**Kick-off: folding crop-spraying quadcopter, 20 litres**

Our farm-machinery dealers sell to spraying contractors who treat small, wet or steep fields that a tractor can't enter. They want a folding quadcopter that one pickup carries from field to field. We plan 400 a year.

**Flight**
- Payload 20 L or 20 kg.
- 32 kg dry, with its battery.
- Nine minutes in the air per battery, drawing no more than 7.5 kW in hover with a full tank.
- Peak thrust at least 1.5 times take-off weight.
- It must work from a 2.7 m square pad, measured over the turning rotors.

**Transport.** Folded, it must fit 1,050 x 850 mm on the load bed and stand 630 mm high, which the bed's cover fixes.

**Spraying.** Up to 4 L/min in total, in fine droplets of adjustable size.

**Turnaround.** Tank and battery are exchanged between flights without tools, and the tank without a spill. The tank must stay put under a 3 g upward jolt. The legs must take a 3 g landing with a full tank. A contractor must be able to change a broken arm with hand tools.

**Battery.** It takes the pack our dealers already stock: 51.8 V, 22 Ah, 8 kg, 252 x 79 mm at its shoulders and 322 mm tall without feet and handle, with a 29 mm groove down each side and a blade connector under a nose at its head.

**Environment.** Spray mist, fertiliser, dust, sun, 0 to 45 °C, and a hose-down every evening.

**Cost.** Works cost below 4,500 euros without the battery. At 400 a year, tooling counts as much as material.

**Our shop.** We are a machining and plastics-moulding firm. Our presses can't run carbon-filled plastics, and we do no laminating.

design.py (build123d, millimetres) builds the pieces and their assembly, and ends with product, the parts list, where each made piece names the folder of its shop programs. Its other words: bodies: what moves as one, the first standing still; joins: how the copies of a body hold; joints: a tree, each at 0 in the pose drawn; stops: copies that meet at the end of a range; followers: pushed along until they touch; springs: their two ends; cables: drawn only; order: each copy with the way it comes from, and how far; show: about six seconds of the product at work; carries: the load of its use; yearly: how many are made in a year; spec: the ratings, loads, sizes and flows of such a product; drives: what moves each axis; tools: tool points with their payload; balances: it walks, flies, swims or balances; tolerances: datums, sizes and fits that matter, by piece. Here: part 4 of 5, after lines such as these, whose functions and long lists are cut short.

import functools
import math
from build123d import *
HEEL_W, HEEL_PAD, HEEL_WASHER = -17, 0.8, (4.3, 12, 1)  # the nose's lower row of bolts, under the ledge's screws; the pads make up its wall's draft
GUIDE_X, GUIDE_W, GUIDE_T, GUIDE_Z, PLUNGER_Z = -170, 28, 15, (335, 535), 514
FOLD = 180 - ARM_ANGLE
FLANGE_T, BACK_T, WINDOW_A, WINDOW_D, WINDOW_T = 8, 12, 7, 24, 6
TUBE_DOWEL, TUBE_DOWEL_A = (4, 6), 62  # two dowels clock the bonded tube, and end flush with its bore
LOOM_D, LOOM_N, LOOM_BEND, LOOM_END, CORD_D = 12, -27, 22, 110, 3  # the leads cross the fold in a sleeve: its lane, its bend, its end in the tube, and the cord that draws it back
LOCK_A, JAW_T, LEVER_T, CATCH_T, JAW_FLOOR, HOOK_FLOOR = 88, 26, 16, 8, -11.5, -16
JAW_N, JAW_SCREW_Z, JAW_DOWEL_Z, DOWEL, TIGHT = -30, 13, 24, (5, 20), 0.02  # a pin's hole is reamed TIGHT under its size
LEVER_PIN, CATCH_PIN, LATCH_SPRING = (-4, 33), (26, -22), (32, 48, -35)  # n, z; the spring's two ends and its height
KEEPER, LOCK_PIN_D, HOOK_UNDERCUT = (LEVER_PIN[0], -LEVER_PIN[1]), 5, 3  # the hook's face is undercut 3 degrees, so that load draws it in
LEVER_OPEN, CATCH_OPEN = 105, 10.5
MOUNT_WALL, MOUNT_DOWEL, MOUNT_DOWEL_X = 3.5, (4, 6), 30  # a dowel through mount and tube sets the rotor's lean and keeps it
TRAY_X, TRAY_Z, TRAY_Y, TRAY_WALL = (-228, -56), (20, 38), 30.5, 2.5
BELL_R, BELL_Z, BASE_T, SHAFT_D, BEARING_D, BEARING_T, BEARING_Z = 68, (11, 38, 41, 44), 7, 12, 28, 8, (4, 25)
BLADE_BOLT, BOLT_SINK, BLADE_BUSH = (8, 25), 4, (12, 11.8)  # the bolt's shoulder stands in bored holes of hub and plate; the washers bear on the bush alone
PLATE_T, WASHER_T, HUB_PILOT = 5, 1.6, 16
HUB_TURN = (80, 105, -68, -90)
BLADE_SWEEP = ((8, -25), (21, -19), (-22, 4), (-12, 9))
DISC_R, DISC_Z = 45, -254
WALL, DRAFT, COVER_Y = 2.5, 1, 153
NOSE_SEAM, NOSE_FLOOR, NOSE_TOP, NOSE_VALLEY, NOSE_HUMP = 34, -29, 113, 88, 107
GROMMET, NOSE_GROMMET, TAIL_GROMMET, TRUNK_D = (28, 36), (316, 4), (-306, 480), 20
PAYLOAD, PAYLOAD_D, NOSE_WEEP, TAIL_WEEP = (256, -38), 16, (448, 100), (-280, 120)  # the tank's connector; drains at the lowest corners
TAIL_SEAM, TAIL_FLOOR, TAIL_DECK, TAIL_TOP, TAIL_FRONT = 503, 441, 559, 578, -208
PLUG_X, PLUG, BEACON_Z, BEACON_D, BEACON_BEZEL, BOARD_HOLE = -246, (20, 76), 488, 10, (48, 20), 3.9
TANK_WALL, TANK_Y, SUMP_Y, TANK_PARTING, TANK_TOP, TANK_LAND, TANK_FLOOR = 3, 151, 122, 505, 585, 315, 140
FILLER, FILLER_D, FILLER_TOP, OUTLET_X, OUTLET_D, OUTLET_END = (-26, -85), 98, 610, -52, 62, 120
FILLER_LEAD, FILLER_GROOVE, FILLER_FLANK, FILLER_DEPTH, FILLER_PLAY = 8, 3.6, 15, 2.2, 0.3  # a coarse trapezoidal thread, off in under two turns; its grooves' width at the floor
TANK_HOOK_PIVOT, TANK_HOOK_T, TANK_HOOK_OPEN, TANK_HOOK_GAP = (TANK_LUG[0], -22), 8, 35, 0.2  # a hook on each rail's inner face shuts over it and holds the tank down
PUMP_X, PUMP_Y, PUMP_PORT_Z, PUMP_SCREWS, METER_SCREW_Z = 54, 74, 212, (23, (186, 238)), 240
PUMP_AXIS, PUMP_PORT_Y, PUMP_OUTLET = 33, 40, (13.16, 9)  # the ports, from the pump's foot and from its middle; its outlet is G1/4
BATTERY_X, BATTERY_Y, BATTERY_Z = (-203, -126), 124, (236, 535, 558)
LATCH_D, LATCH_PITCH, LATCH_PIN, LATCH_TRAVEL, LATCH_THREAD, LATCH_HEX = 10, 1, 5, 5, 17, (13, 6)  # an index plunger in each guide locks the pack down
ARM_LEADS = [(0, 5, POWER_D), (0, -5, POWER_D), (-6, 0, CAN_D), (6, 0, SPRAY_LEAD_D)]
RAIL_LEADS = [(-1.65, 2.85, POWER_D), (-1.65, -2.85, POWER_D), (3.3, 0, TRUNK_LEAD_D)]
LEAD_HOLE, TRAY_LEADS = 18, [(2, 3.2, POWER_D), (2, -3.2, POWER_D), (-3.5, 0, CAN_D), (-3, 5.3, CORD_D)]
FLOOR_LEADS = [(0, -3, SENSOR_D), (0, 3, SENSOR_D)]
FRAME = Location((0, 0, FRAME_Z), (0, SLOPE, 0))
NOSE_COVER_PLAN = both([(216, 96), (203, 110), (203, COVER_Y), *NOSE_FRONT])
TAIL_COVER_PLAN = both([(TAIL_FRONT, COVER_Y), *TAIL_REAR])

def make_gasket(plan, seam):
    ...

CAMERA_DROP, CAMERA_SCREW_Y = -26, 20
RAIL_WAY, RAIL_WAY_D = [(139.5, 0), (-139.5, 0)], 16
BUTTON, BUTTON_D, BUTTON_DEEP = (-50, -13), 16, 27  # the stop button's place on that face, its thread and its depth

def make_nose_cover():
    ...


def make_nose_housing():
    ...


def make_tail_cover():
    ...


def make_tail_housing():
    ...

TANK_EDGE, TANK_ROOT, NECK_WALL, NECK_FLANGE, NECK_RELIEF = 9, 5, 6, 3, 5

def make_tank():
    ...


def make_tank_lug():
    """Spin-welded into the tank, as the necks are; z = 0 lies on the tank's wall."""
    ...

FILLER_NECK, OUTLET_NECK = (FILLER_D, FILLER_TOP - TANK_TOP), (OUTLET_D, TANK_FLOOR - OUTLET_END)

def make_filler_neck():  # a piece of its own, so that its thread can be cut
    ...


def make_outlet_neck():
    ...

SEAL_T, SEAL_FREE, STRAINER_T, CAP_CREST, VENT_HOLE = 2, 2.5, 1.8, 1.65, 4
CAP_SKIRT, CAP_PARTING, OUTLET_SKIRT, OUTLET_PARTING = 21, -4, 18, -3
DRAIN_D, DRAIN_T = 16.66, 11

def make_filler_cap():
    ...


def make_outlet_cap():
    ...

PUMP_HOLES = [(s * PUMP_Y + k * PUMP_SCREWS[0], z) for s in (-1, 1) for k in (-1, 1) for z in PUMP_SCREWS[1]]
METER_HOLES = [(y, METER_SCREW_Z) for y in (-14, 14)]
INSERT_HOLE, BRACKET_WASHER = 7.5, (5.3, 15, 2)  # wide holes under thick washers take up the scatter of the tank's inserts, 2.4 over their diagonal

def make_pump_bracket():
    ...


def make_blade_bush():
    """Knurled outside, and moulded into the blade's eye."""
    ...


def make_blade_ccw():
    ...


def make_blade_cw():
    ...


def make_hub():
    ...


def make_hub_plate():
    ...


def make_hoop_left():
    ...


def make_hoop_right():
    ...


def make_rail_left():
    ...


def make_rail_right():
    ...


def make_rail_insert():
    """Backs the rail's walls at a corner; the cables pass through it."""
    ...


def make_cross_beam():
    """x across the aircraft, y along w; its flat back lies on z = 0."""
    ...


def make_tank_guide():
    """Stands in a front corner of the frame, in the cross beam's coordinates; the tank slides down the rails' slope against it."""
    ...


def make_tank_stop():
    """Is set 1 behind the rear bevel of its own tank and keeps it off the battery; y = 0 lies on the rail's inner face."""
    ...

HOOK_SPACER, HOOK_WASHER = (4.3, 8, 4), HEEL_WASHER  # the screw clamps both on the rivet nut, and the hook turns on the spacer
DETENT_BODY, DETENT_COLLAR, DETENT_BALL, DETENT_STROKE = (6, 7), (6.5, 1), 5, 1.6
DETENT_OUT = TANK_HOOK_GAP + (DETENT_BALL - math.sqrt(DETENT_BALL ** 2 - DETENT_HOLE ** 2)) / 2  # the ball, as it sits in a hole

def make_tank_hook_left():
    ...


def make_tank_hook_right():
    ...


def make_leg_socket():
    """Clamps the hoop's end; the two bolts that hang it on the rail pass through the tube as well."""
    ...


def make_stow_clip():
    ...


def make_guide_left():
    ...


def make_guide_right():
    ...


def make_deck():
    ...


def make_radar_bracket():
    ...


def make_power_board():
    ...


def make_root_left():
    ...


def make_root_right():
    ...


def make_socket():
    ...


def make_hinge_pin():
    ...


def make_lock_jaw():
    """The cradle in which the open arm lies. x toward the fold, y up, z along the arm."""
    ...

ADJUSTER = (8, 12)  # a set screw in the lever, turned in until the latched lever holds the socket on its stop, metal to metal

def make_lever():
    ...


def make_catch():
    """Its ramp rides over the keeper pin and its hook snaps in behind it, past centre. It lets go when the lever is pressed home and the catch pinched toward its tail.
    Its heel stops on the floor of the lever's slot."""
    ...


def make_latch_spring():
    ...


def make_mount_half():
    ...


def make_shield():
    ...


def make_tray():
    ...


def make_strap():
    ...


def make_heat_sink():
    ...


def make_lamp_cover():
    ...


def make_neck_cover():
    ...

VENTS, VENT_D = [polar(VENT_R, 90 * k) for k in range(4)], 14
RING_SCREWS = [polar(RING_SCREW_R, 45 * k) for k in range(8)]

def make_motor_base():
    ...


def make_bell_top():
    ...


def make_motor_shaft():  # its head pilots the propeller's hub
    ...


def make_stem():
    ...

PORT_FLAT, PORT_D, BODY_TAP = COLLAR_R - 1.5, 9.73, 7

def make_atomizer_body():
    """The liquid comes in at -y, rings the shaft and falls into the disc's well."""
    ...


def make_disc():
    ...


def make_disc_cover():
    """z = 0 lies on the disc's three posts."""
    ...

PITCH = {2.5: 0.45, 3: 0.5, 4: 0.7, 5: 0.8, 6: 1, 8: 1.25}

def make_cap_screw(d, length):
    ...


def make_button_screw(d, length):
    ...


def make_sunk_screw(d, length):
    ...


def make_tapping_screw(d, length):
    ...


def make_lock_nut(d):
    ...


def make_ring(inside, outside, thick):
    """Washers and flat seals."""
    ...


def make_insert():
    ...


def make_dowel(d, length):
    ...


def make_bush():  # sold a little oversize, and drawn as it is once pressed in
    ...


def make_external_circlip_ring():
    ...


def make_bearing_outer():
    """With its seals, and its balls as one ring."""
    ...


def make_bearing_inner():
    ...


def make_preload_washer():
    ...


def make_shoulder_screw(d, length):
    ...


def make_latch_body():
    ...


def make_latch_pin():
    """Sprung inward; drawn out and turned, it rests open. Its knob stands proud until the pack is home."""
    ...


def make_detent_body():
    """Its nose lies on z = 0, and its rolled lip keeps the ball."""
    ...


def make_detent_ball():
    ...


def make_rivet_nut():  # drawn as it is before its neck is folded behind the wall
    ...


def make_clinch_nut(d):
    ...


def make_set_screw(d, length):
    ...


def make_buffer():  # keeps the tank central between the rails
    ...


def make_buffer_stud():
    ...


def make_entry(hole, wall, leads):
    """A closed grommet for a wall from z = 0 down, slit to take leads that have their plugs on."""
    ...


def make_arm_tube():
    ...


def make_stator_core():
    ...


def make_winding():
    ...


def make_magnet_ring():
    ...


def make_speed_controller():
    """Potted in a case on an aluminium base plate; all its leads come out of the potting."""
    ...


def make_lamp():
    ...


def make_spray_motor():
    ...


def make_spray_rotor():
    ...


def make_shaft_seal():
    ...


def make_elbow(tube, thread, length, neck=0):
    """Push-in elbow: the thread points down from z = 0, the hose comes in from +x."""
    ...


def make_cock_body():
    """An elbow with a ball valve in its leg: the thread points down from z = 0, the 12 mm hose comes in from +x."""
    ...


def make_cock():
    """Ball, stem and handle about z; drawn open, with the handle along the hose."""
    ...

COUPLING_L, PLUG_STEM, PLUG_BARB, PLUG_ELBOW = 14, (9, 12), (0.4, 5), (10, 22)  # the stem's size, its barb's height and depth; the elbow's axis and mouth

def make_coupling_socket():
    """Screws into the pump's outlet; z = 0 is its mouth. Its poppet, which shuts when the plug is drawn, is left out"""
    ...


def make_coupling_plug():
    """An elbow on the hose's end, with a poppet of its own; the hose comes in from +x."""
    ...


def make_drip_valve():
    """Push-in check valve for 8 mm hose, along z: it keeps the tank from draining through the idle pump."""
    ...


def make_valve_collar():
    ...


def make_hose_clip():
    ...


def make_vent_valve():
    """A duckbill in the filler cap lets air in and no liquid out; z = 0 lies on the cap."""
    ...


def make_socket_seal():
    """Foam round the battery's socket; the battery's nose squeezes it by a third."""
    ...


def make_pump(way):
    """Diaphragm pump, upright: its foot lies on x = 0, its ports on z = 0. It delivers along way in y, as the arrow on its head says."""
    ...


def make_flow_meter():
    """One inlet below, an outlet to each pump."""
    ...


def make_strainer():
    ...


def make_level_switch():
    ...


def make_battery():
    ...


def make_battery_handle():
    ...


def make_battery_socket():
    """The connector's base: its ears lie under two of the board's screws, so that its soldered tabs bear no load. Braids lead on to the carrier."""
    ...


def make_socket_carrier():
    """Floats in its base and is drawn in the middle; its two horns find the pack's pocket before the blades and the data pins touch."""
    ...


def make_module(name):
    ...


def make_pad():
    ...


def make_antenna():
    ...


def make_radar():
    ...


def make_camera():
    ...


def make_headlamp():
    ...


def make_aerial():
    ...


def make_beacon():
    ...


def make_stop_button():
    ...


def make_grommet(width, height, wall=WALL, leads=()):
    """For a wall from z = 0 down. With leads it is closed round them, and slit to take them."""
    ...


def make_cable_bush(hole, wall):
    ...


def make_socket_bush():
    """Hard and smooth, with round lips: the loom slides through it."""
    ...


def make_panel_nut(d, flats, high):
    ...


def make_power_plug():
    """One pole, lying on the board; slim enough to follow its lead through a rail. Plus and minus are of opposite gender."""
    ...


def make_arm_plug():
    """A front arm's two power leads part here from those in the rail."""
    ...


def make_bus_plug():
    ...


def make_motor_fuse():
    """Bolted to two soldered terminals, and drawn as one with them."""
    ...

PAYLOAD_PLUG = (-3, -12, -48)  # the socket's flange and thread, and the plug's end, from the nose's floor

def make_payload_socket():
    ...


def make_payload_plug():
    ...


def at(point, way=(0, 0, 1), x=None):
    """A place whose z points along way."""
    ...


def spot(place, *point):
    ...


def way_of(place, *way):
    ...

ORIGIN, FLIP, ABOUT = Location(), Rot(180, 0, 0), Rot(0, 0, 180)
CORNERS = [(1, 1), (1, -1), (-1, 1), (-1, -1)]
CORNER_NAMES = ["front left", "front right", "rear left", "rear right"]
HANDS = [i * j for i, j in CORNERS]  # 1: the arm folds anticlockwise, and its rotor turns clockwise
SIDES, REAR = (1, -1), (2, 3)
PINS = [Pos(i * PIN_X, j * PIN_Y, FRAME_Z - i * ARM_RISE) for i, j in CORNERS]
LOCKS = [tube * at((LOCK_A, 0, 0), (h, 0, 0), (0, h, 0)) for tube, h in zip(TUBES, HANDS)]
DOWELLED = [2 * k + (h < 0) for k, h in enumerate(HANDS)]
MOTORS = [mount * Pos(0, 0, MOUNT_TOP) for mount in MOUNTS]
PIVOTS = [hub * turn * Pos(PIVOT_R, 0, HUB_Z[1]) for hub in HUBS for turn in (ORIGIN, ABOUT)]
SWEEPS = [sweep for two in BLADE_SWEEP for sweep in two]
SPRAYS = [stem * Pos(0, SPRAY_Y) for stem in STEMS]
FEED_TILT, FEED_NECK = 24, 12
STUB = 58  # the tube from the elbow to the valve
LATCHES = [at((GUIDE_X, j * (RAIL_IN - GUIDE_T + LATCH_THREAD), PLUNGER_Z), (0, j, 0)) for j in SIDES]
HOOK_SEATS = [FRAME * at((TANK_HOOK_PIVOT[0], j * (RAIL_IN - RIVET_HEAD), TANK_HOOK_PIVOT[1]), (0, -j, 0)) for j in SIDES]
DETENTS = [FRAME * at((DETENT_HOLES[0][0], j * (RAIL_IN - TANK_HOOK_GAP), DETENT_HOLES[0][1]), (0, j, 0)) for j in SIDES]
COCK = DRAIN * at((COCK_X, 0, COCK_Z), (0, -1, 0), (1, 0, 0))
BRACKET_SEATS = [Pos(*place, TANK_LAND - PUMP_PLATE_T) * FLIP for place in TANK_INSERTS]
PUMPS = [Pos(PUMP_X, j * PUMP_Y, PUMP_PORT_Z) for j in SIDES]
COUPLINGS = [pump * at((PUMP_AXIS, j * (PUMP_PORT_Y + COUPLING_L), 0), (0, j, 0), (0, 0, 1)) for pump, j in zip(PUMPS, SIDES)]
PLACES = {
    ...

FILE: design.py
    "Bracket screw": [seat * Pos(0, 0, BRACKET_WASHER[2]) for seat in BRACKET_SEATS],
    "Pump": PUMPS[:1],
    "Reversed pump": PUMPS[1:],
    "Coupling socket": COUPLINGS,
    "Coupling plug": COUPLINGS,
    "Pump collar": [coupling * at((PLUG_ELBOW[1], 0, PLUG_ELBOW[0]), (1, 0, 0)) for coupling in COUPLINGS],
    "Flow meter": [Pos(PUMP_X, 0, PUMP_PORT_Z)],
    "Pump screw": [at((PUMP_X + 4, *place), (1, 0, 0)) for place in PUMP_HOLES + METER_HOLES],
    "Battery": [ORIGIN],
    "Battery handle": [ORIGIN],
}


def copies(name, piece):
    return [place * piece for place in PLACES[name]]


if __name__ == "__main__":
    assembly = Compound(children=[
        *copies("Rail left", make_rail_left()),  # Rail left
        *copies("Rail right", make_rail_right()),  # Rail right
        *copies("Rivet nut", make_rivet_nut()),  # Rivet nut
        *copies("Rail insert", make_rail_insert()),  # Rail insert
        *copies("Cross beam", make_cross_beam()),  # Cross beam
        *copies("Root left", make_root_left()),  # Root left
        *copies("Root right", make_root_right()),  # Root right
        *copies("Corner bolt", make_cap_screw(6, 45)),  # Corner bolt
        *copies("Root screw", make_cap_screw(6, 20)),  # Root screw
        *copies("Hoop left", make_hoop_left()),  # Hoop left
        *copies("Hoop right", make_hoop_right()),  # Hoop right
        *copies("Leg socket", make_leg_socket()),  # Leg socket
        *copies("Leg bolt", make_cap_screw(5, 60)),  # Leg bolt
        *copies("Pinch screw", make_cap_screw(4, 16)),  # Pinch screw
        *copies("Guide left", make_guide_left()),  # Guide left
        *copies("Guide right", make_guide_right()),  # Guide right
        *copies("Guide screw", make_sunk_screw(6, 25)),  # Guide screw
        *copies("Latch washer", make_ring(10.5, 20, 2)),  # Latch washer
        *copies("Battery latch", make_latch_body()),  # Battery latch
        *copies("Latch pin", make_latch_pin()),  # Latch pin
        *copies("Tank guide", make_tank_guide()),  # Tank guide
        *copies("Tank guide screw", make_cap_screw(4, 20)),  # Tank guide screw
        *copies("Tank stop", make_tank_stop()),  # Tank stop
        *copies("Stop washer", make_ring(4.3, 9, 0.8)),  # Stop washer
        *copies("Stop screw", make_button_screw(4, 16)),  # Stop screw
        *copies("Tank buffer", make_buffer()),  # Tank buffer
        *copies("Buffer stud", make_buffer_stud()),  # Buffer stud
        *copies("Tank hook left", make_tank_hook_left()),  # Tank hook left
        *copies("Tank hook right", make_tank_hook_right()),  # Tank hook right
        *copies("Hook spacer", make_ring(*HOOK_SPACER)),  # Hook spacer
        *copies("Hook washer", make_ring(*HOOK_WASHER)),  # Hook washer
        *copies("Hook screw", make_button_screw(4, 16)),  # Hook screw
        *copies("Hook detent", make_detent_body()),  # Hook detent
        *copies("Detent ball", make_detent_ball()),  # Detent ball
        *copies("Window bush", make_entry(WINDOW_D, WINDOW_T, [(0, 0, LOOM_D)])),  # Window bush
        *copies("Stow clip", make_stow_clip()),  # Stow clip
        *copies("Clip screw", make_button_screw(4, 14)),  # Clip screw
        *copies("Hose clip", make_hose_clip()),  # Hose clip
        *copies("Hose clip washer", make_ring(4.3, 9, 0.8)),  # Hose clip washer
        *copies("Hose clip screw", make_button_screw(4, 14)),  # Hose clip screw
        *copies("Lock jaw", make_lock_jaw()),  # Lock jaw
        *copies("Jaw screw", make_cap_screw(5, 35)),  # Jaw screw
        *copies("Jaw dowel", make_dowel(*DOWEL)),  # Jaw dowel
        *copies("Lever", make_lever()),  # Lever
        *copies("Lock adjuster", make_set_screw(*ADJUSTER)),  # Lock adjuster
        *copies("Lever washer", make_ring(5.3, 10, 0.5)),  # Lever washer
        *copies("Lever pin", make_dowel(LOCK_PIN_D, JAW_T)),  # Lever pin
        *copies("Keeper pin", make_dowel(LOCK_PIN_D, JAW_T)),  # Keeper pin
        *copies("Catch", make_catch()),  # Catch
        *copies("Catch pin", make_dowel(4, LEVER_T)),  # Catch pin
        *copies("Latch spring", make_latch_spring()),  # Latch spring
        *copies("Socket", make_socket()),  # Socket
        *copies("Socket bush", make_socket_bush()),  # Socket bush
        *copies("Hinge bush", make_bush()),  # Hinge bush
        *copies("Hinge pin", make_hinge_pin()),  # Hinge pin
        *copies("Hinge washer", make_ring(6.4, 12, WASHER_T)),  # Hinge washer
        *copies("Hinge nut", make_lock_nut(6)),  # Hinge nut
        *copies("Arm tube", make_arm_tube()),  # Arm tube
        *copies("Tube dowel", make_dowel(*TUBE_DOWEL)),  # Tube dowel
        *copies("Mount half", make_mount_half()),  # Mount half
        *copies("Mount dowel", make_dowel(*MOUNT_DOWEL)),  # Mount dowel
        *copies("Clamp screw", make_cap_screw(4, 16)),  # Clamp screw
        *copies("Shield", make_shield()),  # Shield
        *copies("Shield screw", make_button_screw(3, 16)),  # Shield screw
        *copies("Tray", make_tray()),  # Tray
        *copies("Lead grommet", make_entry(LEAD_HOLE, TRAY_WALL, TRAY_LEADS)),  # Lead grommet
        *copies("Strap", make_strap()),  # Strap
        *copies("Strap screw", make_tapping_screw(2.9, 13)),  # Strap screw
        *copies("Heat sink", make_heat_sink()),  # Heat sink
        *copies("Speed controller", make_speed_controller()),  # Speed controller
        *copies("Controller screw", make_cap_screw(3, 8)),  # Controller screw
        *copies("Sink screw", make_button_screw(3, 6)),  # Sink screw
        *copies("Lamp cover", make_lamp_cover()),  # Lamp cover
        *copies("Neck cover", make_neck_cover()),  # Neck cover
        *copies("Lid screw", make_tapping_screw(2.9, 9.5)),  # Lid screw
        *copies("Green lamp", make_lamp()),  # Green lamp
        *copies("Red lamp", make_lamp()),  # Red lamp
        *copies("Lamp screw", make_tapping_screw(2.9, 9.5)),  # Lamp screw
        *copies("Motor base", make_motor_base()),  # Motor base
        *copies("Motor screw", make_cap_screw(4, 12)),  # Motor screw
        *copies("Lead bush", make_cable_bush(VENT_D, BASE_T)),  # Lead bush
        *copies("Stator", make_stator_core()),  # Stator
        *copies("Winding", make_winding()),  # Winding
        *copies("Stator screw", make_cap_screw(3, 12)),  # Stator screw
        *copies("Bearing outer", make_bearing_outer()),  # Bearing outer
        *copies("Bearing inner", make_bearing_inner()),  # Bearing inner
        *copies("Preload washer", make_preload_washer()),  # Preload washer
        *copies("Bell top", make_bell_top()),  # Bell top
        *copies("Magnet ring", make_magnet_ring()),  # Magnet ring
        *copies("Ring screw", make_cap_screw(2.5, 8)),  # Ring screw
        *copies("Motor shaft", make_motor_shaft()),  # Motor shaft
        *copies("Circlip", make_external_circlip_ring()),  # Circlip
        *copies("Hub", make_hub()),  # Hub
        *copies("Hub screw", make_cap_screw(4, 12)),  # Hub screw
        *copies("Hub plate", make_hub_plate()),  # Hub plate
        *copies("Plate screw", make_button_screw(4, 12)),  # Plate screw
        *copies("Blade bolt", make_shoulder_screw(*BLADE_BOLT)),  # Blade bolt
        *copies("Lower washer", make_ring(8.4, 16, WASHER_T)),  # Lower washer
        *copies("Upper washer", make_ring(8.4, 16, WASHER_T)),  # Upper washer
        *copies("Wave washer", make_ring(8.4, 16, 0.5)),  # Wave washer
        *copies("Blade bush", make_blade_bush()),  # Blade bush
        *copies("Blade CW", make_blade_cw()),  # Blade CW
        *copies("Blade CCW", make_blade_ccw()),  # Blade CCW
        *copies("Stem", make_stem()),  # Stem
        *copies("Stem bolt", make_cap_screw(5, 35)),  # Stem bolt
        *copies("Stem nut", make_lock_nut(5)),  # Stem nut
        *copies("Atomizer body", make_atomizer_body()),  # Atomizer body
        *copies("Cup screw", make_button_screw(3, 8)),  # Cup screw
        *copies("Spray motor", make_spray_motor()),  # Spray motor
        *copies("Spray rotor", make_spray_rotor()),  # Spray rotor
        *copies("Spray motor screw", make_cap_screw(3, 8)),  # Spray motor screw
        *copies("Shaft seal", make_shaft_seal()),  # Shaft seal
        *copies("Disc", make_disc()),  # Disc
        *copies("Disc cover", make_disc_cover()),  # Disc cover
        *copies("Cover screw", make_tapping_screw(2.2, 6.5)),  # Cover screw
        *copies("Disc screw", make_button_screw(3, 10)),  # Disc screw
        *copies("Feed elbow", make_elbow(8, PORT_D, 6, FEED_NECK)),  # Feed elbow
        *copies("Feed tube", make_ring(5, 8, STUB)),  # Feed tube
        *copies("Drip valve", make_drip_valve()),  # Drip valve
        *copies("Valve collar", make_valve_collar()),  # Valve collar
        *copies("Nose housing", make_nose_housing()),  # Nose housing
        *copies("Nose cover", make_nose_cover()),  # Nose cover
        *copies("Nose gasket", make_gasket(NOSE_COVER_PLAN, NOSE_SEAM)),  # Nose gasket
        *copies("Nose pad", make_ring(4.5, HEEL_WASHER[1], HEEL_PAD)),  # Nose pad
        *copies("Heel bolt", make_cap_screw(4, 16)),  # Heel bolt
        *copies("Heel washer", make_ring(*HEEL_WASHER)),  # Heel washer
        *copies("Heel nut", make_lock_nut(4)),  # Heel nut
        *copies("Ledge washer", make_ring(4.3, 9, 0.8)),  # Ledge washer
        *copies("Ledge screw", make_button_screw(4, 14)),  # Ledge screw
        *copies("Nose screw", make_tapping_screw(3.5, 13)),  # Nose screw
        *copies("Deck", make_deck()),  # Deck
        *copies("Deck nut", make_clinch_nut(3)),  # Deck nut
        *copies("Deck screw", make_tapping_screw(2.9, 9.5)),  # Deck screw
        *copies("Damping pad", make_pad()),  # Damping pad
        *copies("Flight controller", make_module("Flight controller")),  # Flight controller
        *copies("Power module", make_module("Power module")),  # Power module
        *copies("Bus hub", make_module("Bus hub")),  # Bus hub
        *copies("Receiver", make_module("Receiver")),  # Receiver
        *copies("Module screw", make_cap_screw(3, 6)),  # Module screw
        *copies("Satellite antenna", make_antenna()),  # Satellite antenna
        *copies("Camera", make_camera()),  # Camera
        *copies("Headlamp", make_headlamp()),  # Headlamp
        *copies("Camera screw", make_cap_screw(3, 8)),  # Camera screw
        *copies("Radar bracket", make_radar_bracket()),  # Radar bracket
        *copies("Radar nut", make_clinch_nut(3)),  # Radar nut
        *copies("Radar", make_radar()),  # Radar
        *copies("Radar screw", make_button_screw(3, 8)),  # Radar screw
        *copies("Floor screw", make_tapping_screw(2.9, 9.5)),  # Floor screw
        *copies("Aerial", make_aerial()),  # Aerial
        *copies("Aerial nut", make_lock_nut(6)),  # Aerial nut
        *copies("Arm grommet", make_grommet(*GROMMET, leads=ARM_LEADS[:3])),  # Arm grommet
        *copies("Tail grommet", make_grommet(*GROMMET, leads=ARM_LEADS)),  # Tail grommet
        *copies("Rail grommet", make_entry(RAIL_WAY_D, WALL, RAIL_LEADS)),  # Rail grommet
        *copies("Floor grommet", make_entry(TRUNK_D, WALL, FLOOR_LEADS)),  # Floor grommet
        *copies("Arm plug", make_arm_plug()),  # Arm plug
        *copies("Payload plug", make_payload_plug()),  # Payload plug
        *copies("Payload nut", make_panel_nut(PAYLOAD_D, 20, 4)),  # Payload nut
        *copies("Payload socket", make_payload_socket()),  # Payload socket
        *copies("Tail housing", make_tail_housing()),  # Tail housing
        *copies("Tail cover", make_tail_cover()),  # Tail cover
        *copies("Tail gasket", make_gasket(TAIL_COVER_PLAN, TAIL_SEAM)),  # Tail gasket
        *copies("Tail bolt", make_cap_screw(4, 12)),  # Tail bolt
        *copies("Tail washer", make_ring(4.3, 9, 0.8)),  # Tail washer
        *copies("Tail screw", make_tapping_screw(3.5, 13)),  # Tail screw
        *copies("Power board", make_power_board()),  # Power board
        *copies("Board screw", make_tapping_screw(3.5, 13)),  # Board screw
        *copies("Socket screw", make_tapping_screw(3.5, 16)),  # Socket screw
        *copies("Battery socket", make_battery_socket()),  # Battery socket
        *copies("Socket carrier", make_socket_carrier()),  # Socket carrier
        *copies("Socket seal", make_socket_seal()),  # Socket seal
        *copies("Power plug", make_power_plug()),  # Power plug
        *copies("Bus plug", make_bus_plug()),  # Bus plug
        *copies("Motor fuse", make_motor_fuse()),  # Motor fuse
        *copies("Status lamp", make_beacon()),  # Status lamp
        *copies("Panel nut", make_panel_nut(BEACON_D, 16, 5)),  # Panel nut
        *copies("Stop button", make_stop_button()),  # Stop button
        *copies("Button nut", make_panel_nut(BUTTON_D, 19, 3)),  # Button nut
        *copies("Tank", make_tank()),  # Tank

        *copies("Tank lug", make_tank_lug()),  # Tank lug
        *copies("Filler neck", make_filler_neck()),  # Filler neck
        *copies("Outlet neck", make_outlet_neck()),  # Outlet neck
        *copies("Filler seal", make_ring(FILLER_D - 11, FILLER_D - 3, SEAL_FREE)),  # Filler seal
        *copies("Filler cap", make_filler_cap()),  # Filler cap
        *copies("Vent valve", make_vent_valve()),  # Vent valve
        *copies("Outlet cap", make_outlet_cap()),  # Outlet cap
        *copies("Strainer", make_strainer()),  # Strainer
        *copies("Outlet seal", make_ring(OUTLET_D - 8, OUTLET_D - 4, SEAL_FREE)),  # Outlet seal
        *copies("Outlet elbow", make_cock_body()),  # Outlet elbow
        *copies("Outlet cock", make_cock()),  # Outlet cock
        *copies("Tank grommet", make_grommet(20, 20, TANK_WALL)),  # Tank grommet
        *copies("Level switch", make_level_switch()),  # Level switch
        *copies("Tank insert", make_insert()),  # Tank insert
        *copies("Pump bracket", make_pump_bracket()),  # Pump bracket
        *copies("Pump nut", make_clinch_nut(4)),  # Pump nut
        *copies("Bracket washer", make_ring(*BRACKET_WASHER)),  # Bracket washer
        *copies("Bracket screw", make_button_screw(5, 10)),  # Bracket screw
        *copies("Pump", make_pump(1)),  # Pump
        *copies("Reversed pump", make_pump(-1)),  # Reversed pump
        *copies("Coupling socket", make_coupling_socket()),  # Coupling socket
        *copies("Coupling plug", make_coupling_plug()),  # Coupling plug
        *copies("Pump collar", make_ring(8.2, 13, 4)),  # Pump collar
        *copies("Flow meter", make_flow_meter()),  # Flow meter
        *copies("Pump screw", make_button_screw(4, 8)),  # Pump screw
        *copies("Battery", make_battery()),  # Battery
        *copies("Battery handle", make_battery_handle()),  # Battery handle
    ])


# ---------------------------------------------------------------- the product
ALLOY, PROFILE, SHEET, NYLON = "aluminium 6061-T6", "aluminium 6063-T6", "aluminium 5052-H32", "PA6-GF30"
ANODISED, RED, BLACK, DARK, BLUE, MILK = "#1c1c1e aluminium", "#c8202a aluminium", "#1e1e20 plastic", "#444446 plastic", "#3f8fe0 plastic", "#f0f0f2 plastic"
MOTOR_KIT = "frameless brushless outrunner motor 118 x 18, 95 KV, 52 V 2200 W, 4500 W peak, potted stator and magnet ring"
SPRAY_MOTOR = "brushless motor 32 x 64 with built-in driver, 52 V 160 W, 14000 rpm, CAN, potted, IP67"
FPV_CAMERA = "FPV camera 12 V 5 W with two LED lamps, IP67"
PUMP = "brushless diaphragm pump with built-in driver, 52 V 60 W, 0 to 3.5 L/min by CAN, IP67, 8 mm push-in inlet, G1/4 outlet"
COCK_VALVE = "elbow ball valve G3/8, 12 mm push-in tube, quarter turn, FKM seats, 10 bar"
COUPLING_PLUG = "dry-break coupling plug DN6 with shut-off valve, elbow, 8 mm push-in tube, FKM, 8 bar"
BATTERY = "smart lithium battery 14S 51.8 V 22 Ah, 25 C, with protection, thermistors and CAN gauge"
VALVE = "push-in check valve, 8 mm tube, opens at 0.5 bar, 10 bar"
GASKET = "self-adhesive closed-cell foam gasket, L section 2.6 x 3.5, joined to a ring"
CONNECTOR = "floating anti-spark blade connector 60 V 200 A, 400 A peak, with four data pins, board mount"
PLUNGER, STUD_FOOT = "index plunger M10x1, pin 5, travel 5, with rest position", "rubber foot with stud 10 x 8, M4 x 10, 4 kg"
BALL_PLUNGER = "press-fit ball plunger 6 x 7 with collar, ball 5, stroke 1.6, stainless steel, 5.5 to 11.5 N"
LARGE_WASHER = "large or penny washer ISO7093 M4, 12 x 1, stainless steel"
THREADS = {**PITCH, BEACON_D: 0.75, PAYLOAD_D: 1.5, PORT_D: 0.907, PUMP_OUTLET[0]: 1.337, DRAIN_D: 1.337, OUTLET_D: 3}


def made(folder, material, finish, **more):
    return {"folder": folder, "material": material, "finish": finish, **more}


def standard(name):
    return {"bought": name, "material": "stainless steel", "finish": "stainless steel"} if name[:3] in ("ISO", "TAP", "DIN") else {"bought": name}


def unit(name, material, finish, grams, **more):
    return {"bought": name, "material": material, "finish": finish, "grams": grams, **more}


def entry(hole, leads, grams):
    return unit(f"split sealing grommet for {hole}, 2.5 mm panel, leads of {leads} mm, IP65", "rubber EPDM", "black rubber", grams)


def thread(male, d, start, end, pitch=None):
    return {"male": male, "d": d, "pitch": pitch or THREADS[d], "from": start, "to": end}


def neck_thread(d, height):
    return thread(True, d, (0, 0, height), (0, 0, NECK_FLANGE + NECK_RELIEF))


# Screws in metal, the locks' adjusters and the index plungers are set with medium threadlocker; the nuts on bolts have nylon inserts.
PIECES = {
    "Rail left": made("rail_left", ALLOY, ANODISED),
    "Rail right": made("rail_right", ALLOY, ANODISED),
    "Rivet nut": unit("blind rivet nut M4, reduced head, sheet 0.5-3, steel", "zinc steel", "zinc steel", 1.1, threads=[thread(False, 4, (0, 0, -5.5), (0, 0, -10))]),
    "Rail insert": made("rail_insert", PROFILE, "aluminium"),
    "Cross beam": made("cross_beam", ALLOY, ANODISED),
    "Root left": made("root_left", ALLOY, ANODISED),
    "Root right": made("root_right", ALLOY, ANODISED),
    "Corner bolt": standard("ISO4762 M6x45"),
    "Root screw": standard("ISO4762 M6x20"),
    "Hoop left": made("hoop_left", PROFILE, "black paint"),
    "Hoop right": made("hoop_right", PROFILE, "black paint"),
    "Leg socket": made("leg_socket", PROFILE, ANODISED),
    "Leg bolt": standard("ISO4762 M5x60"),
    "Pinch screw": standard("ISO4762 M4x16"),
    "Guide left": made("guide_left", "acetal (POM)", BLACK),
    "Guide right": made("guide_right", "acetal (POM)", BLACK),
    "Guide screw": standard("ISO10642 M6x25"),
    "Latch washer": standard("ISO7089 M10"),
    "Battery latch": unit(PLUNGER, "zinc steel", "zinc steel", 10, threads=[thread(True, LATCH_D, (0, 0, -LATCH_THREAD), (0, 0, -1), LATCH_PITCH)]),
    "Latch pin": unit(PLUNGER, "steel pin, blackened, with a pa6 knob", BLACK, 10),
    "Tank guide": made("tank_guide", "acetal (POM)", BLACK),
    "Tank guide screw": standard("ISO4762 M4x20"),
    "Tank stop": made("tank_stop", "acetal (POM)", BLACK),
    "Stop washer": standard("ISO7089 M4"),
    "Stop screw": standard("ISO7380 M4x16"),
    "Tank buffer": unit(STUD_FOOT, "rubber", "black rubber", 0.5),
    "Buffer stud": unit(STUD_FOOT, "zinc steel", "zinc steel", 1.4, threads=[thread(True, 4, (0, 0, 0), (0, 0, 10))]),
    "Window bush": unit("split strain-relief grommet for a 24 mm hole, 6 mm panel, clamps a 12 mm sleeved loom", "rubber EPDM", "black rubber", 3.8),
    "Stow clip": made("stow_clip", "TPU", BLACK),  # 74 Shore D, 560 MPa: its lips hold the tube with about 90 N
    "Clip screw": standard("ISO7380 M4x14"),
    "Hose clip": unit("nylon P-clip 8 mm, 10 wide, M4, black", "PA6", BLACK, 0.75, flexible=True),
    "Hose clip washer": standard("ISO7089 M4"),
    "Hose clip screw": standard("ISO7380 M4x14"),
    "Lock jaw": made("lock_jaw", ALLOY, ANODISED),
    "Jaw screw": standard("ISO4762 M5x35"),
    "Jaw dowel": standard("ISO2338 5x20"),
    "Lever": made("lever", ALLOY, RED),
    "Lock adjuster": standard("ISO4026 M8x12"),
    "Lever washer": standard("DIN137 M5"),
    "Lever pin": standard("ISO2338 5x26"),
    "Keeper pin": standard("ISO2338 5x26"),
    "Catch": made("catch", ALLOY, RED),
    "Catch pin": standard("ISO2338 4x16"),
    "Latch spring": made("latch_spring", "stainless steel 304", "stainless steel"),
    "Socket": made("socket", ALLOY, ANODISED),
    "Socket bush": unit("smooth flanged cable bush for a 30 mm hole, 6 long, acetal", "acetal", BLACK, 1.4),
    "Hinge bush": unit("flanged plain bush 8 x 10 x 10, flange 15, plastic", "filled pa6 with solid lubricant", DARK, 0.55),
    "Hinge pin": made("hinge_pin", "stainless steel 303", "stainless steel"),
    "Hinge washer": standard("ISO7089 M6"),
    "Hinge nut": standard("ISO7040 M6"),
    "Arm tube": unit("carbon fibre tube 40 x 36 x 668, cut and drilled", "carbon fibre", "#262628 plastic", 245),
    "Tube dowel": standard("ISO2338 4x6"),
    "Mount half": made("mount_half", PROFILE, ANODISED),
    "Mount dowel": standard("ISO2338 4x6"),
    "Clamp screw": standard("ISO4762 M4x16"),
    "Shield": made("shield", "ASA", BLUE),
    "Shield screw": standard("ISO7380 M3x16"),
    "Tray": made("tray", NYLON, BLACK),
    "Lead grommet": entry("an 18 mm hole", "2 x 4.5, 3.5 and 3", 1.3),
    "Strap": made("strap", PROFILE, ANODISED),
    "Strap screw": standard("TAPPING 2.9x13"),
    "Heat sink": made("heat_sink", PROFILE, ANODISED),
    "Speed controller": unit("field-oriented brushless speed controller 14S 60 V, 80 A, 120 A peak, CAN, 12 V lamp outlet, potted with its leads, IP67", "aluminium and epoxy potting", ANODISED, 130),
    "Controller screw": standard("ISO4762 M3x8"),
    "Sink screw": standard("ISO7380 M3x6"),
    "Lamp cover": made("lamp_cover", "PC", "clear"),
    "Neck cover": made("neck_cover", NYLON, BLACK),
    "Lid screw": standard("TAPPING 2.9x9.5"),
    "Green lamp": unit("LED navigation lamp 12 V 1 W, green, potted, IP67", "PC", "#30e080 plastic", 9),
    "Red lamp": unit("LED navigation lamp 12 V 1 W, red, potted, IP67", "PC", "#ff4048 plastic", 9),
    "Lamp screw": standard("TAPPING 2.9x9.5"),
    "Motor base": made("motor_base", ALLOY, ANODISED),
    "Motor screw": standard("ISO4762 M4x12"),
    "Lead bush": unit("flanged cable bush for a 14 mm hole, silicone", "silicone", "black rubber", 0.5),
    "Stator": unit(MOTOR_KIT, "electrical steel on an aluminium carrier", "steel", 530),
    "Winding": unit(MOTOR_KIT, "copper", "copper", 210),
    "Stator screw": standard("ISO4762 M3x12"),
    "Bearing outer": standard("BEARING 6001"),
    "Bearing inner": standard("BEARING 6001"),
    "Preload washer": unit("wave spring washer for bearing 6001, 27.6 x 23 x 0.3, 40 N", "spring steel", "blackened spring steel", 0.43, flexible=True),
    "Bell top": made("bell_top", ALLOY, ANODISED),
    "Magnet ring": unit(MOTOR_KIT, "aluminium shell with a 2 mm steel sleeve and magnets", "black paint", 385, threads=[thread(False, 2.5, (*p, BELL_Z[1]), (*p, BELL_Z[1] - 7)) for p in RING_SCREWS]),
    "Ring screw": standard("ISO4762 M2.5x8"),
    "Motor shaft": made("motor_shaft", "stainless steel 420", "stainless steel"),
    "Circlip": unit("shaft circlip DIN 471 12 x 1, groove 11.5 x 1.1", "spring steel", "blackened spring steel", 0.496),
    "Hub": made("hub", ALLOY, ANODISED),
    "Hub screw": standard("ISO4762 M4x12"),
    "Hub plate": made("hub_plate", ALLOY, ANODISED),
    "Plate screw": standard("ISO7380 M4x12"),
    "Blade bolt": unit("shoulder screw 8 x 25, M6, ISO 7379, 12.9, zinc flake to ISO 10683, shoulder f9 over the coat", "alloy steel 12.9", "zinc steel", 17.1, threads=[thread(True, 6, (0, 0, -2.6), (0, 0, -11))]),
    "Lower washer": unit("ptfe washer M8, 8.4 x 16 x 1.6", "PTFE", "white plastic", 0.5),
    "Upper washer": unit("ptfe washer M8, 8.4 x 16 x 1.6", "PTFE", "white plastic", 0.5),
    "Wave washer": standard("DIN137 M8"),  # form A: 1.6 high when free, 1 as fitted, 0.5 when flat
    "Blade bush": made("blade_bush", "phosphor bronze", "bronze"),
    # Glass-filled PBT keeps its stiffness when wet: even hot, the blades are free of flutter to 1.2 times top speed, to be proved by an overspeed run.
    # They are thicker than carbon-filled ones, which can't be moulded here
    "Blade CW": made("blade_cw", "PBT-GF30", "#3a3a3c plastic"),
    "Blade CCW": made("blade_ccw", "PBT-GF30", "#3a3a3c plastic"),
    "Stem": made("stem", NYLON, BLACK),
    "Stem bolt": standard("ISO4762 M5x35"),
    "Stem nut": standard("ISO7040 M5"),
    "Atomizer body": made("atomizer_body", ALLOY, ANODISED),
    "Cup screw": standard("ISO7380 M3x8"),
    "Spray motor": unit(SPRAY_MOTOR, "aluminium", "aluminium", 105),
    "Spray rotor": unit(SPRAY_MOTOR, "stainless steel", "stainless steel", 55, threads=[thread(False, 3, (0, 0, DISC_Z), (0, 0, DISC_Z + 9))]),
    "Spray motor screw": standard("ISO4762 M3x8"),
    "Shaft seal": unit("rotary shaft seal 6 x 16 x 7, type A, FKM", "rubber FKM", "black rubber", 2.7),
    "Disc": made("disc", "acetal (POM)", BLACK),
    "Disc cover": made("disc_cover", "acetal (POM)", BLACK),
    "Cover screw": standard("TAPPING 2.2x6.5"),
    "Disc screw": standard("ISO7380 M3x10"),
    "Feed elbow": unit("long push-in elbow G1/8, 8 mm tube, 10 bar", "PBT", BLACK, 18, threads=[thread(True, PORT_D, (0, 0, 0), (0, 0, -6))]),
    "Feed tube": unit("polyurethane tube 8 x 5, cut to length", "TPU", "#e8e8e0 plastic", 2),
    "Drip valve": unit(VALVE, "PBT", BLACK, 8),
    "Valve collar": unit(VALVE, "acetal", "#3038c0 plastic", 0.4),
    "Nose housing": made("nose_housing", "ASA", DARK),
    "Nose cover": made("nose_cover", "ASA", BLUE),
    "Nose gasket": unit(f"{GASKET}, 1060 round", "foam EPDM", "black rubber", 2),
    "Nose pad": unit("self-adhesive hard spacer washer 4.5 x 12 x 0.8", "PA6", BLACK, 0.1),
    "Heel bolt": standard("ISO4762 M4x16"),
    "Heel washer": unit(LARGE_WASHER, "stainless steel", "stainless steel", 0.8),
    "Heel nut": standard("ISO10511 M4"),
    "Ledge washer": standard("ISO7089 M4"),
    "Ledge screw": standard("ISO7380 M4x14"),
    "Nose screw": standard("TAPPING 3.5x13"),
    "Deck": made("deck", SHEET, ANODISED),
    "Deck nut": standard("CLINCH M3"),
    "Deck screw": standard("TAPPING 2.9x9.5"),
    "Damping pad": unit("self-adhesive damping foam pad 72 x 46 x 3", "foam", "grey rubber", 2),
    "Flight controller": unit("agricultural flight controller 5 V 4 W with inertial sensors and barometer", "aluminium", ANODISED, 87),
    "Power module": unit("power module, 18 to 65 V in, 12 V 5 A and 5 V 3 A out", "aluminium", ANODISED, 45),
    "Bus hub": unit("CAN bus hub 12 V with two isolated buses, and fused 12 V and 52 V payload outlets", "aluminium", ANODISED, 50),
    "Receiver": unit("2.4 GHz control and video receiver 12 V 2 W", "aluminium", "dark grey paint", 28),
    "Module screw": standard("ISO4762 M3x6"),
    "Satellite antenna": unit("self-adhesive GNSS antenna with compass, 5 V", "PC", "grey plastic", 16),
    "Camera": unit(FPV_CAMERA, "ABS", BLACK, 60, threads=[thread(False, 3, (y, 0, 0), (y, 0, 7)) for y in (-CAMERA_SCREW_Y, CAMERA_SCREW_Y)]),
    "Headlamp": unit(FPV_CAMERA, "PC", "white plastic", 1),
    "Camera screw": standard("ISO4762 M3x8"),
    "Radar bracket": made("radar_bracket", SHEET, ANODISED),
    "Radar nut": standard("CLINCH M3"),
    "Radar": unit("24 GHz ranging radar 12 V 1.5 W, CAN, IP67", "PC", BLACK, 85),
    "Radar screw": standard("ISO7380 M3x8"),
    "Floor screw": standard("TAPPING 2.9x9.5"),
    "Aerial": unit("2.4 GHz whip aerial with M6 bulkhead stud", "TPU", BLACK, 14, threads=[thread(True, 6, (0, 0, 0), (0, 0, 10.5))]),
    "Aerial nut": standard("ISO7040 M6"),
    "Arm grommet": entry("a 28 x 36 oval hole", "2 x 4.5 and 3.5", 7),
    "Tail grommet": entry("a 28 x 36 oval hole", "2 x 4.5, 3.5 and 5", 7),
    "Rail grommet": entry("a 16 mm hole", "2 x 4.5 and 4", 1),
    "Floor grommet": entry("a 20 mm hole", "2 x 2.5", 2),
    "Arm plug": unit("two shrouded 6 mm bullet plugs with their sockets, 60 V 150 A, in a self-adhesive holder", "PA6", "yellow plastic", 24),  # drawn as one
    "Payload plug": unit("sealed cable plug M16 with coupling ring, 8 pins, keyed, 60 V 5 A, IP67", "PA6", BLACK, 14,
                         threads=[thread(False, PAYLOAD_D, (0, 0, PAYLOAD_PLUG[0] - 2), (0, 0, PAYLOAD_PLUG[1]))]),
    "Payload nut": unit("panel nut M16 x 1.5, 20 across flats", "PA6", BLACK, 1, threads=[thread(False, PAYLOAD_D, (0, 0, 0), (0, 0, 4))]),
    "Payload socket": unit("sealed panel socket M16, 8 pins, keyed, 60 V 5 A, IP67", "PA6", BLACK, 8,
                           threads=[thread(True, PAYLOAD_D, (0, 0, 10), (0, 0, 0)), thread(True, PAYLOAD_D, (0, 0, PAYLOAD_PLUG[1]), (0, 0, PAYLOAD_PLUG[0]))]),
    "Tail housing": made("tail_housing", "ASA", DARK),
    "Tail cover": made("tail_cover", "ASA", BLUE),
    "Tail gasket": unit(f"{GASKET}, 900 round", "foam EPDM", "black rubber", 1.7),
    "Tail bolt": standard("ISO4762 M4x12"),
    "Tail washer": standard("ISO7089 M4"),
    "Tail screw": standard("TAPPING 3.5x13"),
    "Power board": made("power_board", "FR4", "black plastic"),
    "Board screw": standard("TAPPING 3.5x13"),
    "Socket screw": standard("TAPPING 3.5x16"),
    "Battery socket": unit(CONNECTOR, "PA6 with copper braids", BLACK, 45),
    "Socket carrier": unit(CONNECTOR, "PA6 with gilt copper blades", "#3a3424 plastic", 85),
    "Socket seal": unit("self-adhesive closed-cell foam gasket 34 x 90 x 4.5", "foam", "black rubber", 1),
    "Power plug": unit("shrouded 6 mm bullet board socket with its plug, 60 V 150 A", "PA6", "yellow plastic", 10),  # socket and plug are drawn as one
    "Bus plug": unit("keyed, latching 2 x 2 board socket with its plug, 4.2 pitch, 60 V 13 A", "PA6", "white plastic", 3),  # socket and plug are drawn as one
    "Motor fuse": unit("bolt-down fuse 41 x 12, slow, 100 A 70 V, on soldered screw terminals", "PA6 with copper terminals", DARK, 15),
    "Status lamp": unit("panel indicator, LED, 60 V 0.5 W, with bezel, threaded M10 x 0.75", "PC", BLACK, 8, threads=[thread(True, BEACON_D, (0, 0, 0), (0, 0, -10))]),
    "Panel nut": standard("ISO4035 M10x0.75"),
    "Stop button": unit("latching push button M16 x 1, red, opens when pressed, 60 V DC 2 A, IP67", "PA6", "#c8202a plastic", 12, threads=[thread(True, BUTTON_D, (0, 0, 0), (0, 0, -12), 1)]),
    "Button nut": unit("panel nut M16 x 1, 19 across flats", "PA6", BLACK, 1, threads=[thread(False, BUTTON_D, (0, 0, 0), (0, 0, 3), 1)]),
    "Tank": made("tank", "HDPE", MILK),
    "Filler neck": made("filler_neck", "HDPE", MILK),
    "Outlet neck": made("outlet_neck", "HDPE", MILK, threads=[neck_thread(*OUTLET_NECK)]),
    "Filler seal": unit("flat sealing ring 87 x 95 x 2.5, FKM", "rubber FKM", "black rubber", 4),
    "Filler cap": made("filler_cap", "PP", "#45453f plastic"),
    "Vent valve": unit("snap-in duckbill valve for a 4 mm hole, FKM", "rubber FKM", "black rubber", 0.2),
    "Outlet cap": made("outlet_cap", "PP", BLACK, threads=[thread(False, OUTLET_D, (0, 0, SEAL_T), (0, 0, OUTLET_SKIRT)), thread(False, DRAIN_D, (0, 0, -DRAIN_T), (0, 0, 0))]),
    "Strainer": unit("basket strainer 50 mesh, flange 52", "PP", "white plastic", 8),
    "Outlet seal": unit("flat sealing ring 54 x 58 x 2.5, FKM", "rubber FKM", "black rubber", 3),
    "Outlet elbow": unit(COCK_VALVE, "PBT", BLACK, 44, threads=[thread(True, DRAIN_D, (0, 0, 0), (0, 0, -9))]),
    "Outlet cock": unit(COCK_VALVE, "PBT", BLACK, 6),
    "Tank grommet": unit("sealing grommet for a 20 mm hole, 3 mm wall, FKM", "rubber FKM", "black rubber", 2),
    "Level switch": unit("liquid level switch 12 V for a 16 mm grommet", "PP", BLACK, 14),
    "Tank insert": standard("INSERT M5x8"),
    "Pump bracket": made("pump_bracket", SHEET, ANODISED),
    "Pump nut": standard("CLINCH M4"),
    "Bracket washer": unit("thick washer DIN7349 M5, 15 x 2, stainless steel", "stainless steel", "stainless steel", 2.4),
    "Bracket screw": standard("ISO7380 M5x10"),
    **{name: unit(f"{PUMP}, head set to deliver to the {side}", "PA6-GF30", BLACK, 340, threads=[thread(False, PUMP_OUTLET[0], *[(PUMP_AXIS, j * (PUMP_PORT_Y - y), 0) for y in (0, PUMP_OUTLET[1])])])
       for name, side, j in (("Pump", "left", 1), ("Reversed pump", "right", -1))},
    "Coupling socket": unit("dry-break coupling socket DN6 with shut-off valve and thumb latch, G1/4, FKM, 8 bar", "acetal", BLACK, 9,
                            threads=[thread(True, PUMP_OUTLET[0], (0, 0, -COUPLING_L), (0, 0, 1 - COUPLING_L - PUMP_OUTLET[1]))]),
    "Coupling plug": unit(COUPLING_PLUG, "acetal", BLACK, 9),
    "Pump collar": unit(COUPLING_PLUG, "acetal", "#3038c0 plastic", 0.4),
    "Flow meter": unit("turbine flow meter 12 V, 0.3 to 8 L/min, 12 mm inlet, two 8 mm outlets", "PA6", BLACK, 60),
    "Pump screw": standard("ISO7380 M4x8"),
    "Tank lug": made("tank_lug", "HDPE", MILK),
    "Tank hook left": made("tank_hook_left", ALLOY, ANODISED),
    "Tank hook right": made("tank_hook_right", ALLOY, ANODISED),
    "Hook spacer": unit("round spacer M4 x 4, plain, outside 8, stainless steel", "stainless steel", "stainless steel", 1.1),
    "Hook washer": unit(LARGE_WASHER, "stainless steel", "stainless steel", 0.8),
    "Hook screw": standard("ISO7380 M4x16"),
    "Hook detent": unit(BALL_PLUNGER, "stainless steel", "stainless steel", 0.5),
    "Detent ball": unit(BALL_PLUNGER, "stainless steel 420", "stainless steel", 0.5),
    "Battery": unit(BATTERY, "PC-ABS", "#9a9a9c plastic", 7950),
    "Battery handle": unit(BATTERY, "TPU", BLACK, 50),
}


def every(*names):
    return [f"{name}-{n + 1}" for name in names for n in range(len(PLACES[name]))]


def share(k, parts, *names):
    """The copies of each name that belong to number k of so many like groups."""
    return [f"{name}-{k * (each := len(PLACES[name]) // parts) + n + 1}" for name in names for n in range(len(PLACES[name]) // parts)]


def own(k, name):
    return f"{name}-{k + 1}"


def place_of(copy):
    name, _, number = copy.rpartition("-")
    return PLACES[name][int(number) - 1]


def root_of(k):
    return f"Root {'left' if CORNERS[k][1] > 0 else 'right'}-{k // 2 + 1}"


def lamp_of(k):
    return f"{'Red' if k in REAR else 'Green'} lamp-{k % 2 + 1}"


def blade_of(n):
    return f"Blade {'CW' if HANDS[n // 2] > 0 else 'CCW'}-{n // 4 * 2 + n % 2 + 1}"


def blade_name(n):
    return f"{CORNER_NAMES[n // 2]} blade {'AB'[n % 2]}"


def hinge(name, on, moves, place, way=1, **more):
    return {"name": name, "type": "hinge", "on": on, "moves": moves, "at": place.position, "axis": way_of(place, 0, 0, way), **more}


BLADE_STOP, BLADE_VEER, BLADE_FOLD = 91, 9, 88


def blades_stowed(k):
    """Both blades along the arm, veering a little away from the body."""
    square = math.copysign(90, HUB_TURN[k])
    return {f"{CORNER_NAMES[k]} rotor": -HANDS[k] * (square + HANDS[k] * BLADE_VEER - HUB_TURN[k]),
            **{blade_name(2 * k + n): math.copysign(BLADE_FOLD, square) * (1 - 2 * n) - BLADE_SWEEP[k][n] for n in (0, 1)}}


def unlocked(k):
    return {f"{CORNER_NAMES[k]} catch": CATCH_OPEN, f"{CORNER_NAMES[k]} lever": LEVER_OPEN}


RAILS = every("Rail left", "Rail right")
bodies, joints, stops, joins, springs, drives, followers = {"frame": RAILS}, [], [], [], [], [], []
for k, name in enumerate(CORNER_NAMES):
    arm, lever, catch, rotor = (f"{name} {part}" for part in ("arm", "lever", "catch", "rotor"))
    bodies[arm] = [lamp_of(k), *share(k, 4, "Socket", "Socket bush", "Hinge bush", "Arm tube", "Tube dowel", "Mount half", "Mount dowel", "Clamp screw", "Shield", "Shield screw", "Tray", "Lead grommet", "Strap", "Strap screw", "Heat sink",
                                      "Speed controller", "Controller screw", "Sink screw", "Lamp cover", "Neck cover", "Lid screw", "Lamp screw", "Motor base", "Motor screw", "Lead bush", "Stator", "Winding", "Stator screw", "Bearing outer", "Preload washer")]
    bodies[lever], bodies[catch] = share(k, 4, "Lever", "Lock adjuster", "Lever washer", "Catch pin", "Latch spring"), [own(k, "Catch")]
    bodies[rotor] = share(k, 4, "Bearing inner", "Bell top", "Magnet ring", "Ring screw", "Motor shaft", "Circlip", "Hub", "Hub screw", "Hub plate", "Plate screw", "Blade bolt", "Lower washer", "Upper washer", "Wave washer")
    before = {**blades_stowed(k - 2), **unlocked(k - 2), f"{CORNER_NAMES[k - 2]} fold": FOLD} if k in REAR else unlocked(k + 2)  # both locks of a side open, then the front arm folds first
    joints += [hinge(catch, lever, catch, LOCKS[k] * Pos(*CATCH_PIN), range=[0, CATCH_OPEN]),
               hinge(lever, "frame", lever, LOCKS[k] * Pos(*LEVER_PIN), range=[0, LEVER_OPEN], after={catch: CATCH_OPEN}, holds_by=[own(k, "Catch"), own(k, "Keeper pin")]),
               hinge(f"{name} fold", "frame", arm, PINS[k], HANDS[k], range=[0, FOLD], after={**before, **blades_stowed(k), **unlocked(k)}, holds_by=[own(k, "Lock adjuster"), own(k, "Socket")]),
               hinge(rotor, arm, rotor, MOTORS[k], -HANDS[k])]
    stops += [{"joint": f"{name} fold", "at": 0, "between": [own(k, "Socket"), root_of(k)]}, {"joint": f"{name} fold", "at": FOLD, "between": [own(k, "Arm tube"), own(k, "Stow clip")]},
              {"joint": lever, "at": 0, "between": [own(k, "Lock adjuster"), own(k, "Socket")]}, {"joint": lever, "at": LEVER_OPEN, "between": [own(k, "Lever"), own(k, "Lock jaw")]},
              {"joint": catch, "at": 0, "between": [own(k, "Catch"), own(k, "Lever")]}, {"joint": catch, "at": CATCH_OPEN, "between": [own(k, "Catch"), own(k, "Lever")]}]
    springs.append({"copy": own(k, "Latch spring"), "from": [catch, spot(LOCKS[k], LATCH_SPRING[0], LATCH_SPRING[2], 0)], "to": [lever, spot(LOCKS[k], LATCH_SPRING[1], LATCH_SPRING[2], 0)]})
    # 95 rpm/V is 0.1 N m/A: 7 N m at 70 A, 12 at the controller's 120 A
    drives.append({"joint": rotor, "by": [own(k, "Stator"), own(k, "Magnet ring")], "rated": 7, "peak": 12, "speed": 3300 * 6})
    joins += [[own(k, "Arm tube"), own(k, "Socket"), "glue"], [own(k, "Strap"), own(k, "Arm tube"), "clamp"], [own(k, "Motor shaft"), own(k, "Bell top"), "press"], [own(k, "Catch pin"), own(k, "Lever"), "press"],
              *[[pin, own(k, "Lock jaw"), "press"] for pin in share(k, 4, "Lever pin", "Keeper pin")], *[[bush, own(k, "Socket"), "press"] for bush in share(k, 4, "Hinge bush")],
              *[[half, own(k, "Arm tube"), "clamp"] for half in share(k, 4, "Mount half")], [own(2 * k, "Bearing outer"), own(k, "Motor base"), "glue"],
              [own(k, "Mount dowel"), own(DOWELLED[k], "Mount half"), "press"], [own(k, "Lead grommet"), own(k, "Tray"), "snap"],
              *[[ring, own(k, "Motor shaft"), "press"] for ring in share(k, 4, "Bearing inner")], [own(k, "Circlip"), own(k, "Motor shaft"), "snap"],
              *[[dowel, root_of(k), "press"] for dowel in share(k, 4, "Jaw dowel")], [own(k, "Socket bush"), own(k, "Socket"), "press"], [own(k, "Window bush"), root_of(k), "snap"],
              *[[dowel, own(k, "Socket"), "press"] for dowel in share(k, 4, "Tube dowel")], [own(k, "Leg socket"), every("Hoop left", "Hoop right")[k % 2], "clamp"],
              [own(k, "Lead bush"), own(k, "Motor base"), "press"],
              *[[grommet, "Tail housing-1" if k in REAR else "Nose housing-1", "snap"] for grommet in (every("Arm grommet", "Tail grommet")[k], own(k, "Rail grommet"))]]
    for n in (2 * k, 2 * k + 1):
        ends = [-BLADE_STOP - SWEEPS[n], BLADE_STOP - SWEEPS[n]]
        bodies[blade_name(n)] = [blade_of(n), own(n, "Blade bush")]
        joins.append([blade_of(n), own(n, "Blade bush"), "overmould"])
        joints.append(hinge(blade_name(n), rotor, blade_name(n), PIVOTS[n], range=ends, holds_by=[own(n, "Upper washer"), own(n, "Blade bush")]))
        stops += [{"joint": blade_name(n), "at": end, "between": [blade_of(n), own(k, "Hub")]} for end in ends]
for n, k in enumerate(REAR):
    arm, disc = f"{CORNER_NAMES[k]} arm", f"{CORNER_NAMES[k]} disc"
    bodies[arm] += share(n, 2, "Stem", "Stem bolt", "Stem nut", "Atomizer body", "Cup screw", "Spray motor", "Spray motor screw", "Shaft seal", "Feed elbow", "Feed tube", "Drip valve", "Valve collar")
    bodies[disc] = share(n, 2, "Spray rotor", "Disc", "Disc cover", "Cover screw", "Disc screw")
    joints.append(hinge(disc, arm, disc, SPRAYS[n] * Pos(0, 0, DISC_Z), -1))
    drives.append({"joint": disc, "by": [own(n, "Spray motor"), own(n, "Spray rotor")], "rated": 0.11, "peak": 0.2, "speed": 14000 * 6})
    joins += [[own(n, "Shaft seal"), own(n, "Atomizer body"), "press"],
              *[[own(n, "Feed tube"), fitting, "press"] for fitting in share(n, 2, "Feed elbow", "Drip valve")],  # the fittings' toothed rings grip it and let it go
              *[[collar, own(n, "Drip valve"), "press"] for collar in share(n, 2, "Valve collar")]]  # release collars, captive in the valve as it is sold
bodies["filler cap"] = ["Filler cap-1", "Filler seal-1", "Vent valve-1"]
joints.append({**hinge("filler cap", "frame", "filler cap", PLACES["Filler cap"][0]), "type": "screw", "pitch": FILLER_LEAD, "range": [0, 720], "comes_out": True})
bodies["outlet cock"] = ["Outlet cock-1"]
joints.append(hinge("outlet cock", "frame", "outlet cock", COCK, -1, range=[0, 90], holds_by=["Outlet elbow-1", "Outlet cock-1"]))
BATTERY_LATCHES = ["left battery latch", "right battery latch"]
for n, name in enumerate(BATTERY_LATCHES):
    bodies[name] = [own(n, "Latch pin")]
    joints.append({**hinge(name, "frame", name, LATCHES[n]), "type": "slide", "range": [0, LATCH_TRAVEL], "holds_by": [own(n, "Battery latch"), own(n, "Latch pin")]})
bodies["battery"] = every("Battery", "Battery handle")
joints.append({**hinge("battery", "frame", "battery", Pos(GUIDE_X, 0, PLUNGER_Z)), "type": "slide", "range": [0, GUIDE_Z[1] - BATTERY_Z[0]], "comes_out": True,
               "after": dict.fromkeys(BATTERY_LATCHES, LATCH_TRAVEL), "holds_by": ["Latch pin-1", "Battery-1"]})
stops.append({"joint": "battery", "at": 0, "between": ["Battery-1", "Guide left-1"]})
HOOKS = every("Tank hook left", "Tank hook right")
for n, side in enumerate(("left", "right")):
    name, detent, ball = f"{side} tank hook", f"{side} hook detent", own(n, "Detent ball")
    bodies[name], bodies[detent] = [HOOKS[n], own(n, "Hook detent")], [ball]
    joints += [hinge(name, "frame", name, HOOK_SEATS[n], -SIDES[n], range=[0, TANK_HOOK_OPEN], holds_by=[ball, RAILS[n]]),
               {**hinge(detent, name, detent, DETENTS[n], -1), "type": "slide", "range": [DETENT_OUT - DETENT_STROKE, DETENT_OUT]}]
    stops += [{"joint": name, "at": end, "between": [HOOKS[n], RAILS[n]]} for end in (0, TANK_HOOK_OPEN)]
    followers.append({"joint": detent, "between": [ball, RAILS[n]], "toward": -1})
    joins.append([own(n, "Hook detent"), HOOKS[n], "press"])
joins += [["Damping pad-1", "Deck-1", "glue"], ["Flight controller-1", "Damping pad-1", "glue"], *[[antenna, "Nose cover-1", "glue"] for antenna in every("Satellite antenna")],
          *[[pad, "Cross beam-1", "glue"] for pad in every("Nose pad")], ["Socket seal-1", "Tail cover-1", "glue"],
          ["Nose gasket-1", "Nose housing-1", "glue"], ["Tail gasket-1", "Tail housing-1", "glue"], *[[plug, "Nose housing-1", "glue"] for plug in every("Arm plug")],
          ["Floor grommet-1", "Nose housing-1", "snap"], ["Tank grommet-1", "Tank-1", "snap"], ["Vent valve-1", "Filler cap-1", "snap"],
          *[[plug, socket, "snap"] for plug, socket in zip(every("Coupling plug"), every("Coupling socket"))],
          ["Level switch-1", "Tank grommet-1", "press"], ["Filler seal-1", "Filler cap-1", "press"], ["Strainer-1", "Outlet cap-1", "press"],
          *[[fitting, "Tank-1", "weld"] for fitting in every("Filler neck", "Outlet neck", "Tank lug")],
          *[[insert, "Tank-1", "press"] for insert in every("Tank insert")],  # knurled, and melted in with a hot tip
          *[[insert, RAILS[k % 2], "glue"] for k, insert in enumerate(every("Rail insert"))],
          *[[nut, rail, "crimp"] for n, rail in enumerate(RAILS) for nut in share(n, 2, "Rivet nut")],
          *[[nut, sheet, "press"] for nuts, sheet in (("Deck nut", "Deck-1"), ("Radar nut", "Radar bracket-1"), ("Pump nut", "Pump bracket-1")) for nut in every(nuts)],
          *[[plug, "Power board-1", "solder"] for plug in every("Battery socket", "Power plug", "Bus plug", "Motor fuse")],
          ["Battery handle-1", "Battery-1", "press"],  # screwed to the pack by the battery's maker
          *[["Tank-1", seat, "rests"] for seat in RAILS + every("Tank guide")]]


# ---------------------------------------------------------------- order of assembly
def put(what, way=None, travel=40):
    return {"put": [what] if isinstance(what, str) else what, **({"from": Vector(way).normalized(), "travel": travel} if way else {})}


def fit(names, travel=25, way=(0, 0, 1)):
    """Each copy goes in along its own axis; those that go in the same way share a step."""
    steps = {}
    for copy in names:
        direction = way_of(place_of(copy), *way)
        steps.setdefault(tuple(round(v, 3) + 0 for v in direction), put([], direction, travel))["put"].append(copy)
    return list(steps.values())


def group(name, steps, way=None, travel=40):
    return [{"group": name, "steps": steps}, put(f"@{name}", way, travel)]


ALONG_W, ALONG_U = way_of(FRAME, 0, 0, 1), way_of(FRAME, 1, 0, 0)
